**Hand-over after visit: replacement timing chain for a small four-cylinder petrol engine**

The customer sells engine spares and wants an inverted-tooth (silent) timing chain that drives two camshafts from the crank. Workshops fit it with the front cover off, so a closed loop can go over the sprockets. Volume is 200,000 a year. It is a mid-priced spare, so cost matters, but a broken chain wrecks the engine.

**Fixed by the engine**
- Pitch 6.35 mm, 166 pitches, mean pitch within 0.02 mm.
- Crank sprocket 23 teeth, cams 46 each. Teeth are 30° involute, 7 mm wide, without a groove. Tip diameters are at most 45.0 and 91.5 mm.
- On a seated chain the tooth faces bear 2.4 mm from each pin centre, at 30° from square to the line of pins.
- Plastic rails and a tensioner run on the chain's smooth back.
- Going clockwise round the loop, as the fitter sees it, the timing marks fall 75 pitches from crank to first cam, 22 to the second cam and 69 back to the crank. The fitter must find these places on the chain by eye, on one face, even when it is oily.

**Targets**
- Working pull up to 1,500 N, crank speed up to 5,000 rpm, for 150,000 km in hot oil mist.
- Breaking load at least 9 kN.
- Quiet: the teeth must not strike as they engage.
- The chain channel is 12 mm wide and 8 mm deep at its tightest.
- Loop mass under 0.4 kg.

**The maker**
A chain maker with its own presses, heat treatment and grinding. Its presses cut one plate a stroke, so every extra plate costs press time. Assembly machines feed from bowls. Nobody sorts pieces by hand, so look-alike pieces must not differ by hundredths.

## Design

**What the engine asks of each joint**

The loop is 166 × 6.35 = 1,054.1 mm long. On the crank sprocket each joint bends 360/23 = 15.7°, on the cams 7.8°. At 5,000 rpm the chain runs at 5,000/60 × 23 × 6.35 mm = 12.2 m/s.

There are two load cases: 1,500 N repeated for the engine's life, and 9 kN once. Centrifugal pull is small: 0.32 kg/m × 12.2² = 48 N.

**How many plates across a 7 mm sprocket**

The sprockets have no groove, so a central guide plate has nowhere to run. Guides go outside the teeth, 7.6 mm apart, which leaves 0.3 mm a side.

Toothed plates fill the space between. Joint rows alternate with guide rows, and about 0.05 mm of oil gap is left at each face.

| Toothed plates (joint + middle) | Thickness | Breaking load | Plates a year | Verdict |
|---|---|---|---|---|
| 3 + 2 | 1.46 mm | 10.9 kN | 83 million | Thicker than the 1.11 mm wall beside the hole, so poor to pierce. A 1.7 mm pin would restore the wall but raise bearing pressure by a third |
| **4 + 3** | **1.03 mm** | **10.3 kN** | **116 million** | **Chosen: the wall exceeds the thickness** |
| 5 + 4 | 0.79 mm | 9.9 kN | 149 million | Strong enough, but 33 million more press strokes |

With the two guides, each pin carries nine plates.

**Round pin or rocker joint**

A two-piece rocker joint rolls instead of sliding, but it doubles the pins to 332 a chain. It also needs a larger hole, and the wall has only 0.08 mm to spare over the plate thickness. A plain round pin of 2.42 mm is chosen. Its mean bearing pressure in a joint row is 1,500/(4 × 1.03 × 2.42) = 150 MPa.

**One toothed plate for both rows**

Joint plates must swing, so their 2.47 mm holes have 0.05 mm of play. With holes 6.35 mm apart, a taut joint row would measure 6.40 mm. The mean pitch would become 6.375 mm, outside the limit.

The holes are therefore 6.30 mm apart, and the play brings the taut row to exactly 6.35 mm. The same plate in a guide row then bears on both pins and shares the pull. One die and one kind of toothed plate serve both rows, with nothing to mix up.

**Tooth shape: quiet entry against strength**

- **Outer flanks** lie at 30°, 2.4 mm from the pin centres, and seat on the sprocket.
- **Inner flanks** bulge slightly. In a straight span they stand about 0.09 mm beyond the next row's outer flanks, so the sprocket tooth meets them first and slides on. As the joint bends they draw back and the outer flanks take over.
- **Crotch.** The crank's tooth tip reaches 0.60 mm below the pin line. With 0.3 mm of clearance, the crotch tops out 0.30 mm below that line, in a round of R1.1.
- **Back.** It rises to 2.87 mm, which leaves 3.17 mm of metal over the crotch and makes the plate 7.02 mm high.

The pull acts 1.29 mm off the middle of the crotch section, so the plate bends as well as stretches. Fully plastic, the section carries 0.48 of its straight tensile strength: 4 × 0.48 × 1,650 MPa × 1.03 × 3.17 mm = 10.3 kN.

**Guides that stretch more**

A deep, plain guide would be much stiffer than the toothed plates and would draw load to the pin's ends. A round notch in its back leaves 5.11 mm of depth and moves the section's middle from 0.54 to 1.22 mm off the pin line. That roughly doubles the give there, but it is still only about half that of a toothed plate over its crotch. The guides therefore take more than an even share, and their fatigue at notch and bores must be worked out before release.

The guides' ears stop at 2.70 mm, 0.17 mm below the toothed plates' crown, so only toothed plates touch the rails. Their inner edges reach about 3.2 mm past the crank's tooth tips and keep the chain on.

**Holding it closed**

The engine accepts a closed loop, so there is no joining link. Each pin is 0.02 mm tight in both guides. Its ends stand 0.75 mm proud and are staked to 2.65 mm across.

**Timing places**

A paint spot may not survive hot oil. Four upper guide plates are brass plated instead: two neighbours astride the crank mark and one for each cam. They have their own bowl. The lower face is plain.

**Pieces and how they are made**

| Piece | Per chain | Material | Process | What it asks of the shape |
|---|---|---|---|---|
| Toothed plate | 581 | Steel C45, about 50 HRC | Progressive die; holes, crotch and flanks shaved; hardened, tempered, peened, tumbled | One thickness, wall above 1.03 mm, rounded corners |
| Guide plate | 162 | Steel C45, about 50 HRC | Progressive die with shaved holes, then as above | True holes for the press fit, round-bottomed notch |
| Timing plate | 4 | Steel C45, brass plated | The guide's die, 3 µm of brass, baked against hydrogen | A coat thin enough for the holes |
| Pin | 166 | Case-hardening steel 16MnCr5 | Cropped and squared in a header, carburised in bulk, ground, tumbled, wear skin, staked in the chain | One diameter before staking |

Soft pin ends would stake more easily, but would mean masking 33 million pins a year. Strip, wire and plating supplies are bought; no finished component is.

**Order of assembly**

1. Press two pins into each lower guide and index these units along a track.
2. Lay seven layers of toothed plates, joint and middle in turn, and lace the ends together with the teeth inward.
3. Press on the upper guides, with the plated ones at their counted places.
4. Stake both ends of every pin.
5. Preload the loop, check its length and the freedom of each joint, then oil it.

The finished loop is drawn folded into four strands.

**Check against the brief**

| Target | Verdict |
|---|---|
| 166 pitches, mean within 0.02 mm | Met as drawn: both kinds of row are 6.35 mm taut. Gauge after preload |
| Sprocket fit | To be tested at the tip corners, where a sharp one has only about 0.04 mm by estimate. Met elsewhere: 0.3 mm over the middle of the crank's tip, 0.3 mm a side. Joints bend 46° before neighbouring tips meet; 15.7° is needed |
| Closed loop | Met |
| Timing places | Places met: 75, 22 and 69 pitches, on one face. Visibility when oily is to be tested |
| 1,500 N and 5,000 rpm for 150,000 km in hot oil | To be tested |
| Breaking load 9 kN | Met by calculation: 10.3 kN at the joint plates' crotches; guide rows and pins are stronger |
| Quiet entry | To be tested |
| Channel 12 × 8 mm | Met: 10.62 × 7.02 mm |
| Under 0.4 kg | Met: 0.337 kg |
| One plate a stroke, no hand sorting | Met, at 116 million strokes a year for toothed plates alone |
| Mid-priced | Not costed: press strokes, pin finishing and plating are still to be priced |

**Where it is weak**

- **Fatigue at the crotch.** An outer joint plate takes an estimated 413 N, with a local peak near 835 MPa. A shaved and peened edge should allow about 930 MPa, an as-blanked one only about 710. The margin is thin, ignores preload and needs a pulsating-load test.
- **Press fit.** 0.02 mm leaves little room for tolerance, yet the bore's skin already yields slightly. More grip would cost more hoop stress, and the brass tightens the timing plates' holes by up to 0.006 mm more. Grip at the loosest fit and stress at the tightest must be calculated, and the pin and hole limits set from them, before the dies are made.
- **Staking hard pins.** Pins hard from end to end wear well, but their rims may crack when spread. This must be proved before tooling is ordered.
- **Sprocket tips.** Clearance at a sharp tip corner is only about 0.04 mm by estimate. Measure the engine's sprockets first.

design.py (build123d, millimetres) builds the pieces and their assembly, and ends with product, the parts list, where each made piece names the folder of its shop programs. Its other words: bodies: what moves as one, the first standing still; joins: how the copies of a body hold; joints: a tree, each at 0 in the pose drawn; loops: pins that close a linkage; order: each copy with the way it comes from, and how far; show: about six seconds of the product at work; set: formed after fitting; limp: a chain's hinge; part_of: the larger machine; yearly: how many are made in a year; spec: the ratings, loads, sizes and flows of such a product.

FILE: design.py
"""Silent (inverted-tooth) camshaft timing chain: 166 pitches of 6.35, laced 4 x 5."""
from cmath import phase, rect
from math import acos, asin, cos, degrees, pi, radians, sin, tan

from build123d import *


# Chain
PITCH = 6.35
ROWS = 166
LAYERS = 7  # four joint plates and three middle plates on each pin
INNER_WIDTH = 7.6
TIMING_ROWS = (32, 34, 108, 130)  # upper face: the crank's pair, and one for each cam; lower face plain

# Flanks, crotch and inner width mate with the engine's 6.35 timing sprockets: 30 degree involute teeth, 7 wide.
CRANK_TEETH, CRANK_TIP_D = 23, 45  # largest tip diameter
CAM_TEETH, CAM_TIP_D = 46, 91.5  # largest tip diameter
TIP_CLEARANCE = 0.3  # under the crotch of a seated plate

# Pin, with its wear skin. It is hard from end to end; staking spreads only the rims.
PIN_D = 2.42
HEAD_D, HEAD_H, HEAD_R = 2.65, 0.75, 0.45

# Plates: holes on the x axis, back toward +y, teeth toward -y. An _R rounds the corner at its _X or _Y.
TOOTHED_T = 1.03
GUIDE_T = 0.76
TOOTHED_HOLE = 2.47  # 0.05 of play on the pin
TOOTHED_SPACING = PITCH - (TOOTHED_HOLE - PIN_D)  # taut, every row is one pitch long and all its plates bear
GUIDE_HOLE = 2.4  # 0.02 tight on the pin
FLANK_ANGLE = 30
FLANK = 2.4  # from a pin's centre to the outer flank
BACK = 2.9  # the toothed plates' crown slides on the rails; the guides' ears stay below it
NOSE_Y, NOSE_R = 0.5, 0.8
SHOULDER_X, SHOULDER_R = 4.3, 3
TIP_R = 0.7
EAR_X, EAR_Y, EAR_R = 2.2, 2.7, 1.6
NOTCH_Y, NOTCH_R = 0.9, 1.5
SKIRT_Y = -4.2
HOLLOW_Y, HOLLOW_R = -3.5, 14
CROWN, CROWN_R = 0.2, 25
BULGE, BULGE_Y, BULGE_R = 0.12, -2.4, 8  # the inner flank meets the sprocket first
CROTCH_R = 1.1

# Heights of the pin and the plates, with equal play between them
PIN_L = INNER_WIDTH + 2 * (GUIDE_T + HEAD_H)
PLAY = (INNER_WIDTH - LAYERS * TOOTHED_T) / (LAYERS + 1)
LOWER_Z = HEAD_H
UPPER_Z = LOWER_Z + GUIDE_T + INNER_WIDTH
LAYER_Z = [LOWER_Z + GUIDE_T + PLAY + k * (TOOTHED_T + PLAY) for k in range(LAYERS)]

# Joints: degrees toward the teeth until neighbouring plates meet.
# These hold where both pins of a row bend alike; one pin by itself goes further
BEND_BACK, BEND_IN = -94, 46
STILL_ROW = 42  # the loop closes on this row's first pin

START = (-120, 39)
LAY = [
    (1, 17), (8, -9), (29, -10),
    (1, -41), (1, -46), (1, -77), (1, -99), (1, -133), (1, -136), (1, -162),
    (1, -177), (35, -178),
    (1, 175), (1, 131), (1, 102), (1, 62), (1, 21), (1, 11), (1, -14),
    (3, -3), (9, -1), (9, 0), (12, -1), (1, 1),
    (1, 18), (1, 40), (1, 98), (1, 133), (1, -176),
    (28, 172), (7, 175),
    (1, 170), (1, 135),
]

CRANK, CAM = (CRANK_TEETH, 10), (CAM_TEETH, 13)  # teeth, and teeth in mesh
DRIVE = [(first, mesh, 360 * mesh / teeth) for first, (teeth, mesh) in ((31, CRANK), (98, CAM), (127, CAM))]
TURNS = [(38, 7), (81, 7), (122, 5), (161, 7)]
UNFOLD = [[(*turn, angle) for turn, angle in zip(TURNS, angles)] for angles in ((65, 185, -70, 180), (35, 160, 5, 160))]
FOLLOWING_PINS = (0, 84)
RUN_PITCHES = 12

PULL, PULLED_PINS = 1500, (50, 78)


def flank_x(y):
    """Where the outer flank lies at height y."""
    angle = radians(FLANK_ANGLE)
    return PITCH / 2 + (FLANK + y * sin(angle)) / cos(angle)


def tip_y(teeth, tip_d):
    """The height of a sprocket's tooth tip in a seated plate."""
    return (tip_d - PITCH / tan(pi / teeth)) / 2


def mirrored(half):
    """A whole outline of corners (x, y, radius) from its right half."""
    return half + [(-x, y, r) for x, y, r in half[-2:0:-1]]


# The top of the crotch's round clears both sprockets; the inner flanks are its tangents from the bulges.
CROTCH_TOP = max(tip_y(CRANK_TEETH, CRANK_TIP_D), tip_y(CAM_TEETH, CAM_TIP_D)) + TIP_CLEARANCE
BULGE_X = PITCH - flank_x(BULGE_Y) - BULGE
TO_BULGE = complex(CROTCH_TOP - CROTCH_R - BULGE_Y, BULGE_X)
CROTCH_Y = BULGE_Y + BULGE_X / tan(phase(TO_BULGE) - asin(CROTCH_R / abs(TO_BULGE)))

GUIDE_HOLES = [(-PITCH / 2, 0), (PITCH / 2, 0)]
TOOTHED_HOLES = [(-TOOTHED_SPACING / 2, 0), (TOOTHED_SPACING / 2, 0)]
TOOTHED_OUTLINE = mirrored([
    (0, CROTCH_Y, CROTCH_R),
    (BULGE_X, BULGE_Y, BULGE_R),
    (PITCH / 2, -FLANK / sin(radians(FLANK_ANGLE)), TIP_R),
    (flank_x(NOSE_Y), NOSE_Y, NOSE_R),
    (SHOULDER_X, BACK - CROWN, SHOULDER_R),
    (0, BACK, CROWN_R),
])
GUIDE_OUTLINE = mirrored([
    (0, HOLLOW_Y, HOLLOW_R),
    (flank_x(SKIRT_Y), SKIRT_Y, TIP_R),
    (flank_x(NOSE_Y), NOSE_Y, NOSE_R),
    (SHOULDER_X, EAR_Y, SHOULDER_R),
    (EAR_X, EAR_Y, EAR_R),
    (0, NOTCH_Y, NOTCH_R),
])


def plate(outline, thickness, hole, centres):
    with BuildPart() as part:
        with BuildSketch() as sketch:
            Polygon(*[(x, y) for x, y, _ in outline], align=None)
            for x, y, radius in outline:
                fillet(sketch.vertices().sort_by_distance((x, y, 0))[0], radius)
        extrude(amount=thickness)
        with Locations(*centres):
            Hole(hole / 2)
    return part.part


def make_toothed_plate():
    return plate(TOOTHED_OUTLINE, TOOTHED_T, TOOTHED_HOLE, TOOTHED_HOLES)


def make_guide_plate():
    return plate(GUIDE_OUTLINE, GUIDE_T, GUIDE_HOLE, GUIDE_HOLES)


def make_timing_plate():
    """A guide plate, brass plated to mark the timing."""
    return make_guide_plate()


def make_pin():
    """The pin with the rims of both ends staked."""
    with BuildPart() as part:
        with BuildSketch():
            Circle(PIN_D / 2)
        extrude(amount=PIN_L)
        with BuildSketch(Plane.XY, Plane.XY.offset(PIN_L - HEAD_H)):
            Circle(HEAD_D / 2)
        extrude(amount=HEAD_H)
        rims = part.edges().filter_by(GeomType.CIRCLE).group_by(Axis.Z)
        fillet(rims[0] + rims[-1], HEAD_R)
    return part.part


def pin_centres():
    """Each pin's place, as x + iy."""
    pins = [complex(*START)]
    for count, heading in LAY:
        for _ in range(count):
            pins.append(pins[-1] + rect(PITCH, radians(heading)))
    gap = pins[0] - pins[-1]
    return pins + [pins[-1] + rect(PITCH, phase(gap) + acos(abs(gap) / (2 * PITCH)))]


# Row i reaches from pin i to pin i + 1. Even rows are guide rows, odd rows are joint rows.
PINS = pin_centres()
SPANS = [PINS[(i + 1) % ROWS] - PINS[i] for i in range(ROWS)]
BENDS = [degrees(phase(SPANS[i - 1] / SPANS[i])) for i in range(ROWS)]
GUIDE_ROWS = range(0, ROWS, 2)

# Copies, as (row, height)
TOOTHED = [(row, z) for k, z in enumerate(LAYER_Z) for row in range(ROWS) if row % 2 != k % 2]
TIMING = [(row, UPPER_Z) for row in TIMING_ROWS]
GUIDES = [(row, z) for z in (LOWER_Z, UPPER_Z) for row in GUIDE_ROWS if (row, z) not in TIMING]


def place(row, z):
    middle = PINS[row] + SPANS[row] / 2
    return Location((middle.real, middle.imag, z), degrees(phase(SPANS[row])))


if __name__ == "__main__":
    toothed_plate, guide_plate, timing_plate, pin = make_toothed_plate(), make_guide_plate(), make_timing_plate(), make_pin()
    assembly = Compound(children=[
        *[place(row, z) * toothed_plate for row, z in TOOTHED],  # Toothed plate
        *[place(row, z) * guide_plate for row, z in GUIDES],  # Guide plate
        *[place(row, z) * timing_plate for row, z in TIMING],  # Timing plate
        *[place(row, 0) * Pos(hole) * pin for row in GUIDE_ROWS for hole in GUIDE_HOLES],  # Pin
    ])

PLATES = {"Toothed plate": TOOTHED, "Guide plate": GUIDES, "Timing plate": TIMING}
PLATE_NAMES = {copy: f"{name}-{n}" for name, copies in PLATES.items() for n, copy in enumerate(copies, 1)}
PIN_NAMES = [f"Pin-{i + 1}" for i in range(ROWS)]
ROUND_LOOP = [(STILL_ROW + i) % ROWS for i in range(ROWS)]


def body(row):
    plates = [name for (r, _), name in PLATE_NAMES.items() if r == row]
    return plates + (PIN_NAMES[row:row + 2] if row in GUIDE_ROWS else [])


def layer(height):
    halves = range(ROWS // 2), range(ROWS // 2, ROWS)
    return [[name for (row, z), name in PLATE_NAMES.items() if z == height and row in half] for half in halves]


def pivot(i):
    return {"at": [PINS[i].real, PINS[i].imag, PIN_L / 2], "axis": [0, 0, -1]}


def pull(pin, other):
    """The working pull on one pin, away from the other."""
    way = rect(1, phase(PINS[pin] - PINS[other]))
    return {"on": PIN_NAMES[pin], "newtons": PULL, "way": [way.real, way.imag, 0]}


def bent_to(arcs, run=0):
    bends = {(first + k - run) % ROWS: angle / count for first, count, angle in arcs for k in range(count)}
    return {f"pin {i}": bends.get(i, 0) - BENDS[i] for i in ROUND_LOOP[1:] if i not in FOLLOWING_PINS}


product = {
    "name": "Silent timing chain",
    "yearly": 200000,
    "part_of": "engine camshaft drive",
    "pieces": {
        "Toothed plate": {"folder": "toothed_plate", "material": "steel C45", "finish": "steel"},
        "Guide plate": {"folder": "guide_plate", "material": "steel C45", "finish": "steel"},
        "Timing plate": {"folder": "timing_plate", "material": "steel C45", "finish": "brass"},
        "Pin": {"folder": "pin", "material": "case-hardening steel 16MnCr5", "finish": "steel", "set": True},
    },
    "bodies": {f"row {row}": body(row) for row in ROUND_LOOP},
    "joins": [[PIN_NAMES[i], PLATE_NAMES[row, z], how] for row, z in GUIDES + TIMING for i in (row, row + 1) for how in ("press", "stake")],
    "joints": [{"name": f"pin {i}", "type": "hinge", "on": f"row {(i - 1) % ROWS}", "moves": f"row {i}", **pivot(i),
                "range": [BEND_BACK - BENDS[i], BEND_IN - BENDS[i]], "limp": True} for i in ROUND_LOOP[1:]],
    # The closing pin is a hinge like the others, with the same range
    "loops": [{"between": [f"row {STILL_ROW - 1}", f"row {STILL_ROW}"], **pivot(STILL_ROW)}],
    "order": [{"put": copies, "from": [0, 0, 1], "travel": PIN_L + 1}
              for copies in (*layer(LOWER_Z), PIN_NAMES, *[half for z in (*LAYER_Z, UPPER_Z) for half in layer(z)])],
    "show": [*[{"move": bent_to(arcs), "seconds": 1} for arcs in (*UNFOLD, DRIVE)],
             *[{"move": bent_to(DRIVE, run + 1), "seconds": 0.25, "steady": True} for run in range(RUN_PITCHES)]],
    "spec": {"grams": 337, "loads": [pull(*PULLED_PINS), pull(*reversed(PULLED_PINS))]},
}
